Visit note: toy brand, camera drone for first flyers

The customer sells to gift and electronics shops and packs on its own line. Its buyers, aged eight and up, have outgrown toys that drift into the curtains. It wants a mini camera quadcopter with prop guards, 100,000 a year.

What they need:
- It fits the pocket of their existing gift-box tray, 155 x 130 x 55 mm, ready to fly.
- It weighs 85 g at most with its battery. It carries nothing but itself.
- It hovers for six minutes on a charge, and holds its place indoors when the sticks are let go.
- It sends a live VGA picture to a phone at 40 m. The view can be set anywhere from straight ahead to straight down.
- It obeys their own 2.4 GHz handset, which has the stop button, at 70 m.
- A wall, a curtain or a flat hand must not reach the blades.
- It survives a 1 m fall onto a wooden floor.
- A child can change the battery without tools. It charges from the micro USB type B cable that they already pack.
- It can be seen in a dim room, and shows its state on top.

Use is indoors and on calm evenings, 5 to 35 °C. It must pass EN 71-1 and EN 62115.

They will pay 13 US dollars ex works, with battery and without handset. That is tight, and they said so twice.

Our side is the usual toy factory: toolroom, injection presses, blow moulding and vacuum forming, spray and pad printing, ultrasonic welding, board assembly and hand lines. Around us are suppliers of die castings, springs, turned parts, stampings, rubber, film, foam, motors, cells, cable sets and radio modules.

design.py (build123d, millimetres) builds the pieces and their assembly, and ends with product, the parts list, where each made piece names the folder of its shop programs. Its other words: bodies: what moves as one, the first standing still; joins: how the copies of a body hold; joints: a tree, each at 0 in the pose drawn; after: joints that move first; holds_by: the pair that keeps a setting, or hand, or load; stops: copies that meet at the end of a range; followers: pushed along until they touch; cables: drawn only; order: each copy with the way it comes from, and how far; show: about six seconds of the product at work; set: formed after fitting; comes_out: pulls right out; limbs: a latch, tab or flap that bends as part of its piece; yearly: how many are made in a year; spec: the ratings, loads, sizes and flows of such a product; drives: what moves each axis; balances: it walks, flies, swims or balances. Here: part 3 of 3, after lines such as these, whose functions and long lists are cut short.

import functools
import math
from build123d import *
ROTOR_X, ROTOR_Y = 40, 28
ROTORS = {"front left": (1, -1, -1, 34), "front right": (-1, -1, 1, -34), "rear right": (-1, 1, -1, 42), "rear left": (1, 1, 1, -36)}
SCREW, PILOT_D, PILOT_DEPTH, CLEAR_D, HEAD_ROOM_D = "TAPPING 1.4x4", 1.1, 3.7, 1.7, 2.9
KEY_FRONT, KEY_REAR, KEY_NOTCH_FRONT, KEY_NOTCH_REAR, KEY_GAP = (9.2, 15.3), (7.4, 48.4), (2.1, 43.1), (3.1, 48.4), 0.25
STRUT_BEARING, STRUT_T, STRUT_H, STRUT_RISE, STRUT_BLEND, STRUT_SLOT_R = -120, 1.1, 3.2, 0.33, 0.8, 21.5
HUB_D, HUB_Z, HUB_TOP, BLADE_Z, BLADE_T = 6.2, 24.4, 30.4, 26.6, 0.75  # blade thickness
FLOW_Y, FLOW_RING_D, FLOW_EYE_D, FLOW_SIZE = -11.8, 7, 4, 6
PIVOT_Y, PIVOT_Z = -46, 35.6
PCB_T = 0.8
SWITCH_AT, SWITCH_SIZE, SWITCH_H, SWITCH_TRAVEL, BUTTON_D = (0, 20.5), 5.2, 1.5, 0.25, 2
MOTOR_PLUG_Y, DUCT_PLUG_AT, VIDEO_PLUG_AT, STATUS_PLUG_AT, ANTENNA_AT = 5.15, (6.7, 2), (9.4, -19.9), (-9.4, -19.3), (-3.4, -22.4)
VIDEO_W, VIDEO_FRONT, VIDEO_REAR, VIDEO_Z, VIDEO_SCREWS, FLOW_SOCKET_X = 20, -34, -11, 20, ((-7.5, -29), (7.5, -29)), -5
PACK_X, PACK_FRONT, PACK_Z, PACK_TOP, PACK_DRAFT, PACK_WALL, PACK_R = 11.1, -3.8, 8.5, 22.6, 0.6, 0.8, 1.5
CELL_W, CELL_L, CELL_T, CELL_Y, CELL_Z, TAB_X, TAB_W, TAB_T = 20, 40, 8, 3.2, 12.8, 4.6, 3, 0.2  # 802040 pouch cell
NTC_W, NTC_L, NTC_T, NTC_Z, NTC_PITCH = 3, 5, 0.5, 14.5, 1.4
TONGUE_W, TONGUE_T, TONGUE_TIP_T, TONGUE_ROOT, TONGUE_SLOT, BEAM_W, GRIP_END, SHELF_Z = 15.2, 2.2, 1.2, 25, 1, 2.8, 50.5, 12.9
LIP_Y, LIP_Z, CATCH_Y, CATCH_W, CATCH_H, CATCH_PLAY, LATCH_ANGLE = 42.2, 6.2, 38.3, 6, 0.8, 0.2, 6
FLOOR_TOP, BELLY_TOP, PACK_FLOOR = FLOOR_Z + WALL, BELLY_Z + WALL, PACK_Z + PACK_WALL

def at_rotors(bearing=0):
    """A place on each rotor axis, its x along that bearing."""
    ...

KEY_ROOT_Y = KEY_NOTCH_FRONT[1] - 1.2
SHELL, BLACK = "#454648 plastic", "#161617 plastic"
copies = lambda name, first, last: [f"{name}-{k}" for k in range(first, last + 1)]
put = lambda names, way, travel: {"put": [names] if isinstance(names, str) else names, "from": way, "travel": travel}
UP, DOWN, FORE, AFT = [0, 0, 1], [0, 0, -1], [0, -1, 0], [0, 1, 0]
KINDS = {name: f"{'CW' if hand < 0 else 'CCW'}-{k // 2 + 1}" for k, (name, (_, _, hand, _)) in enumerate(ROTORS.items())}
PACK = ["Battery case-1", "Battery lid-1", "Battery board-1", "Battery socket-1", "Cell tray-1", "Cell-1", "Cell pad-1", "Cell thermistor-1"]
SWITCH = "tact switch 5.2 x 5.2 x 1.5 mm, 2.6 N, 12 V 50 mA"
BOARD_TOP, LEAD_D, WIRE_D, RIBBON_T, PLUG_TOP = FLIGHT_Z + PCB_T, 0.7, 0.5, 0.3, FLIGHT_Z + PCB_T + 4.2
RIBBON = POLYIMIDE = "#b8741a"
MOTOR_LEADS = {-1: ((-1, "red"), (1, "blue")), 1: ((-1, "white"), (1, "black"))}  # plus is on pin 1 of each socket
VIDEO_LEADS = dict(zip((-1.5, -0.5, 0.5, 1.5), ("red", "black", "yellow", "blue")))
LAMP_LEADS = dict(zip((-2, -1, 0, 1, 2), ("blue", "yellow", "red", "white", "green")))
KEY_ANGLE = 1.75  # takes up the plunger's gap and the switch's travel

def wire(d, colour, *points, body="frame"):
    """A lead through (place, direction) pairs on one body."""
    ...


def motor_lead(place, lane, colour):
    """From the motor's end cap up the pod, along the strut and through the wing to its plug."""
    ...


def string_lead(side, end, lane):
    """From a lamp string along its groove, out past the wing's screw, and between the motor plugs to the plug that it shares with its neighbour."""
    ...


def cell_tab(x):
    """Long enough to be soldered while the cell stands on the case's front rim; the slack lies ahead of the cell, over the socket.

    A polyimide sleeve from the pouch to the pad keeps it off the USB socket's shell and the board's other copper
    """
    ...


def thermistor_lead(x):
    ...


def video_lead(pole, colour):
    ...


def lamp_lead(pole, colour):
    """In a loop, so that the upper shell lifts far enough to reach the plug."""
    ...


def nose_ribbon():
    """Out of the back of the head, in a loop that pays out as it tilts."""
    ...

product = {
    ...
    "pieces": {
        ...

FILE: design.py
        "Flow camera": {"bought": "optical flow camera module 6 x 6 mm on a ribbon, 2.8 V", "finish": "#202438 plastic", "grams": 0.25},
        "Video module": {"bought": "Wi-Fi video module 20 x 23 mm for two cameras, 3.7 V 1 W", "finish": "#14181c plastic", "grams": 1.8},
        "Power switch": {"bought": SWITCH, "finish": "nickel", "grams": 0.06},
        "Switch button": {"bought": SWITCH, "finish": "brass", "grams": 0.02},
        "Friction ring": {"bought": "ORING 3x1.5", "material": "rubber NBR", "finish": "black rubber"},
        "Lamp string": {"bought": "LED string, six blue 0402 lamps in parallel on enamelled wire, 3 V 30 mA", "finish": "#3c6cff plastic", "grams": 0.08},
        "Cell": {
            "bought": "lithium polymer battery cell 802040, 3.7 V 0.6 Ah 2.2 Wh 30C, both tabs sleeved in polyimide up to their solder ends",
            "finish": "aluminium", "grams": 13,
        },
        "Cell thermistor": {"bought": "film NTC thermistor 100k B4100 with leads", "finish": "#d9a520 plastic", "grams": 0.02},
        "Battery socket": {"bought": "3-pole blade connector socket with floating contacts, 2.5 mm pitch, 20 A", "finish": BLACK, "grams": 0.45},
        "Battery plug": {"bought": "3-pole blade connector header for board mounting, 2.5 mm pitch, 20 A", "finish": BLACK, "grams": 0.7},
        "Screw": {"bought": SCREW, "finish": "blackened steel"},
    },
    "bodies": {
        "frame": ["Lower frame-1"],
        **{f"{name} rotor": [f"Motor rotor {kind}", f"Propeller {kind}"] for name, kind in KINDS.items()},
        "camera": ["Camera front shell-1", "Camera rear shell-1", "Lens window-1", "Lens ring-1", "Nose camera-1", "Friction ring-1"],
        "battery": PACK,
        "button": ["Switch button-1"],
    },
    "joins": [
        *[["Lower frame-1", name, "snap"] for name in copies("Motor cap", 1, 4) + copies("Foot", 1, 4)],
        *[["Lower frame-1", f"Motor {kind}", "press"] for kind in KINDS.values()],
        *[[f"Motor rotor {kind}", f"Propeller {kind}", "press"] for kind in KINDS.values()],
        *[["Upper shell-1", name, "glue"] for name in ("Power key-1", "Status panel-1", "Status board-1")],
        *[["Camera front shell-1", name, "glue"] for name in ("Camera rear shell-1", "Lens window-1", "Nose camera-1")],
        ["Lens window-1", "Lens ring-1", "glue"],
        ["Lower frame-1", "Flow camera-1", "glue"],
        *[["Lower frame-1", name, "glue"] for name in copies("Lamp string", 1, 4)],
        *[["Flight board-1", name, "solder"] for name in ("Power switch-1", "Battery plug-1")],
        ["Flight board-1", "Barometer foam-1", "glue"],
        ["Battery case-1", "Battery lid-1", "weld"],  # ultrasonic, in the lid's shear joint
        ["Battery case-1", "Battery board-1", "stake"],
        ["Battery board-1", "Battery socket-1", "solder"],
        *[["Cell-1", name, "glue"] for name in ("Cell pad-1", "Cell thermistor-1")],
    ],
    "joints": [
        *[
            {
                "name": f"{name} rotor", "type": "hinge", "on": "frame", "moves": f"{name} rotor",
                "at": [side * ROTOR_X, end * ROTOR_Y, BLADE_Z], "axis": [0, 0, hand],
            }
            for name, (side, end, hand, _) in ROTORS.items()
        ],
        {
            "name": "camera tilt", "type": "hinge", "on": "frame", "moves": "camera", "at": [0, PIVOT_Y, PIVOT_Z],
            "axis": [1, 0, 0], "range": [0, 90], "holds_by": ["Friction ring-1", "Lower frame-1"],
        },
        {
            "name": "battery", "type": "slide", "on": "frame", "moves": "battery", "at": [0, 20, CELL_Z], "axis": AFT,
            "range": [0, 52], "comes_out": True, "after": {"battery latch": LATCH_ANGLE},
            "holds_by": ["battery latch", "Belly-1"],
        },
        {
            "name": "button", "type": "slide", "on": "frame", "moves": "button", "at": [*SWITCH_AT, BOARD_TOP], "axis": DOWN,
            "range": [0, SWITCH_TRAVEL],
        },
    ],
    "followers": [{"joint": "button", "between": ["Switch button-1", "power key"], "toward": -1}],
    "limbs": [
        {
            "name": "power key", "of": "Power key-1", "box": [[-10, KEY_FRONT[1] - 1, BOARD_TOP], [10, KEY_ROOT_Y - 0.3, 46]],
            "at": [0, KEY_ROOT_Y - 0.3, 36.5], "axis": [1, 0, 0], "range": [0, KEY_ANGLE],
        },
        {
            "name": "battery latch", "of": "Battery case-1",
            "box": [[-TONGUE_W / 2 - 0.4, TONGUE_ROOT, LIP_Z - 1], [TONGUE_W / 2 + 0.4, GRIP_END + 0.4, PACK_Z + TONGUE_T + 0.3]],
            "at": [0, TONGUE_ROOT, PACK_Z + TONGUE_T / 2], "axis": [1, 0, 0], "range": [0, LATCH_ANGLE],
        },
    ],
    "stops": [
        {"joint": "camera tilt", "at": 0, "between": ["Camera rear shell-1", "Lower frame-1"]},
        {"joint": "camera tilt", "at": 90, "between": ["Camera rear shell-1", "Upper shell-1"]},
        {"joint": "battery", "at": 0, "between": ["Battery case-1", "Belly-1"]},
    ],
    # Torque and speed are the bare motor's. Under its propeller it hovers at 36300 rpm and reaches 40000 rpm at 1.1 mN m
    "drives": [
        {"joint": f"{name} rotor", "by": [f"Motor {kind}", f"Motor rotor {kind}"], "rated": 0.0008, "peak": 0.0025, "speed": 300000}
        for name, kind in KINDS.items()
    ],
    "balances": True,

    # Cell rail: 3.7 V, 8.8 A at full throttle and 17.8 A with all four motors at their peak, from the 30C cell through the pack's 20 A fuse,
    #   its protection switches (5.8 milliohm at most, so they open above 20 A) and the 20 A blade connector into the flight board's planes.
    # The pack is charged out of the craft, at 0.6 A through its micro USB socket, by a switching charger with a lamp, while the thermistor on the cell allows.
    # Each motor: 2.1 A, 4.45 A at its peak, from its own 22 A low-side switch and 3 A freewheel diode, through a Pico-Lock plug and two AWG 26 leads
    #   in the wide strut. The controller reads each motor's shunt through its amplifier in every pulse, holds it to 4.45 A, and stops all four if one stays there for 0.3 s.
    # Switched rail: 3.7 V, 0.5 A. The power key turns its 4 A switch on and the controller holds it, until the key is held again, the craft lies idle or the cell is low.
    # 3.3 V rail: 60 mA of the regulator's 600, off the switched rail, for controller, inertial sensor, barometer, shunt amplifiers and status lamps.
    # Video module: 0.3 A of the switched rail and a serial line through a four-pole harness; it feeds both cameras 2.8 V through their ribbons.
    # Duct lamps: 45 mA of the switched rail a side, through a resistor, a two-pole JST SH plug and one low-side switch for all.
    # Status lamps: a five-pole harness, so that it and the video module's can't be swapped. The cell's thermistor: the connector's middle blade.
    # There are no brakes, encoders or fans. The stop button is on the handset: it, or a lost link, opens all four switches.
    # Each harness is drawn up to its socket, without its plug's housing
    "cables": [
        *[motor_lead(place, *lead) for place, (_, _, hand, _) in zip(at_rotors(STRUT_BEARING), ROTORS.values()) for lead in MOTOR_LEADS[hand]],
        *[string_lead(side, end, lane) for side, end, *_ in ROTORS.values() for lane in (1, -1)],
        *[cell_tab(x) for x in (TAB_X, -TAB_X)],
        *[thermistor_lead(x) for x in (NTC_PITCH / 2, -NTC_PITCH / 2)],
        *[video_lead(*lead) for lead in VIDEO_LEADS.items()],
        *[lamp_lead(*lead) for lead in LAMP_LEADS.items()],
        nose_ribbon(),
        wire(  # the flow camera's ribbon: a loop under the video module, and up round its rear edge into the socket on top
            RIBBON_T, RIBBON, ((0, FLOW_Y - FLOW_SIZE / 2, BELLY_TOP + 2.5), FORE), ((-1, -17.6, 13.8), UP), ((-2.5, -15, 16.6), AFT),
            ((FLOW_SOCKET_X, -9.4, 17.2), AFT), ((FLOW_SOCKET_X, -7.3, 19.3), UP), ((FLOW_SOCKET_X, -9.4, VIDEO_Z + PCB_T + 0.6), FORE),
            ((FLOW_SOCKET_X, VIDEO_REAR, VIDEO_Z + PCB_T + 0.6), FORE),
        ),
        wire(WIRE_D, "grey", ((*ANTENNA_AT, BOARD_TOP), UP), ((-8, -28, 38), (-0.4, 0, 1)), ((-9.5, -23, 42.5), AFT), ((-9.5, -14, 42.5), AFT)),  # the controller's antenna
    ],
    "order": [
        {"put": ["Lower frame-1"]},
        put(copies("Foot", 1, 4), DOWN, 8),
        *[put([f"Motor {kind}", f"Motor rotor {kind}"], UP, 30) for kind in KINDS.values()],
        put(copies("Motor cap", 1, 4), UP, 20),
        put("Belly-1", DOWN, 25),
        put(copies("Screw", 11, 14), UP, 15),
        put("Flow camera-1", UP, 30),
        put("Video module-1", UP, 20),
        put(copies("Screw", 15, 16), UP, 18),
        {
            "group": "camera head",
            "steps": [
                {"put": ["Camera front shell-1"]}, put("Nose camera-1", AFT, 15), put("Camera rear shell-1", AFT, 8),
                put("Lens window-1", FORE, 5), put("Lens ring-1", FORE, 5), put("Friction ring-1", [-1, 0, 0], 5),
            ],
        },
        put("@camera head", UP, 25),
        {
            "group": "flight board",
            "steps": [
                {"put": ["Flight board-1"]}, put(["Power switch-1", "Switch button-1"], UP, 5), put("Battery plug-1", DOWN, 5),
                put("Barometer foam-1", UP, 5),
            ],
        },
        put("@flight board", UP, 35),
        put(copies("Screw", 17, 18), UP, 12),
        put(copies("Lamp string", 1, 4), UP, 10),
        put([f"Propeller {kind}" for kind in KINDS.values()], UP, 10),
        {
            "group": "top",
            "steps": [{"put": ["Upper shell-1"]}, put("Power key-1", DOWN, 25), put("Status board-1", DOWN, 25), put("Status panel-1", UP, 5)],
        },
        put("@top", UP, 30),
        put(copies("Screw", 1, 10), DOWN, 12),
        {  # Tabs and thermistor are soldered before the tray goes in, while the cell stands on the case's front rim and the pads lie open.
            "group": "pack",
            "steps": [
                {"put": ["Battery board-1"]}, put("Battery socket-1", UP, 5), put("Battery case-1", DOWN, 18), put("Cell tray-1", UP, 15),
                {"group": "cell", "steps": [{"put": ["Cell-1"]}, put("Cell thermistor-1", FORE, 5), put("Cell pad-1", UP, 5)]},
                put("@cell", UP, 12), put("Battery lid-1", UP, 12),
            ],
        },
        put("@pack", AFT, 60),
    ],
    "show": [
        {"move": {"power key": KEY_ANGLE}, "seconds": 0.3},
        {"move": {"power key": 0}, "seconds": 0.2},
        {"move": {f"{name} rotor": 720 for name in ROTORS}, "seconds": 1.2},
        {"move": {**{f"{name} rotor": 2520 for name in ROTORS}, "camera tilt": 90}, "seconds": 2, "steady": True},
        {"move": {**{f"{name} rotor": 4320 for name in ROTORS}, "camera tilt": 0}, "seconds": 2, "steady": True},
        {"move": {f"{name} rotor": 5040 for name in ROTORS}, "seconds": 1},
    ],
    "spec": {"size": [137, 113, 50], "grams": 78, "volts": 3.7, "watts": 28, "run_hours": 0.079},
}
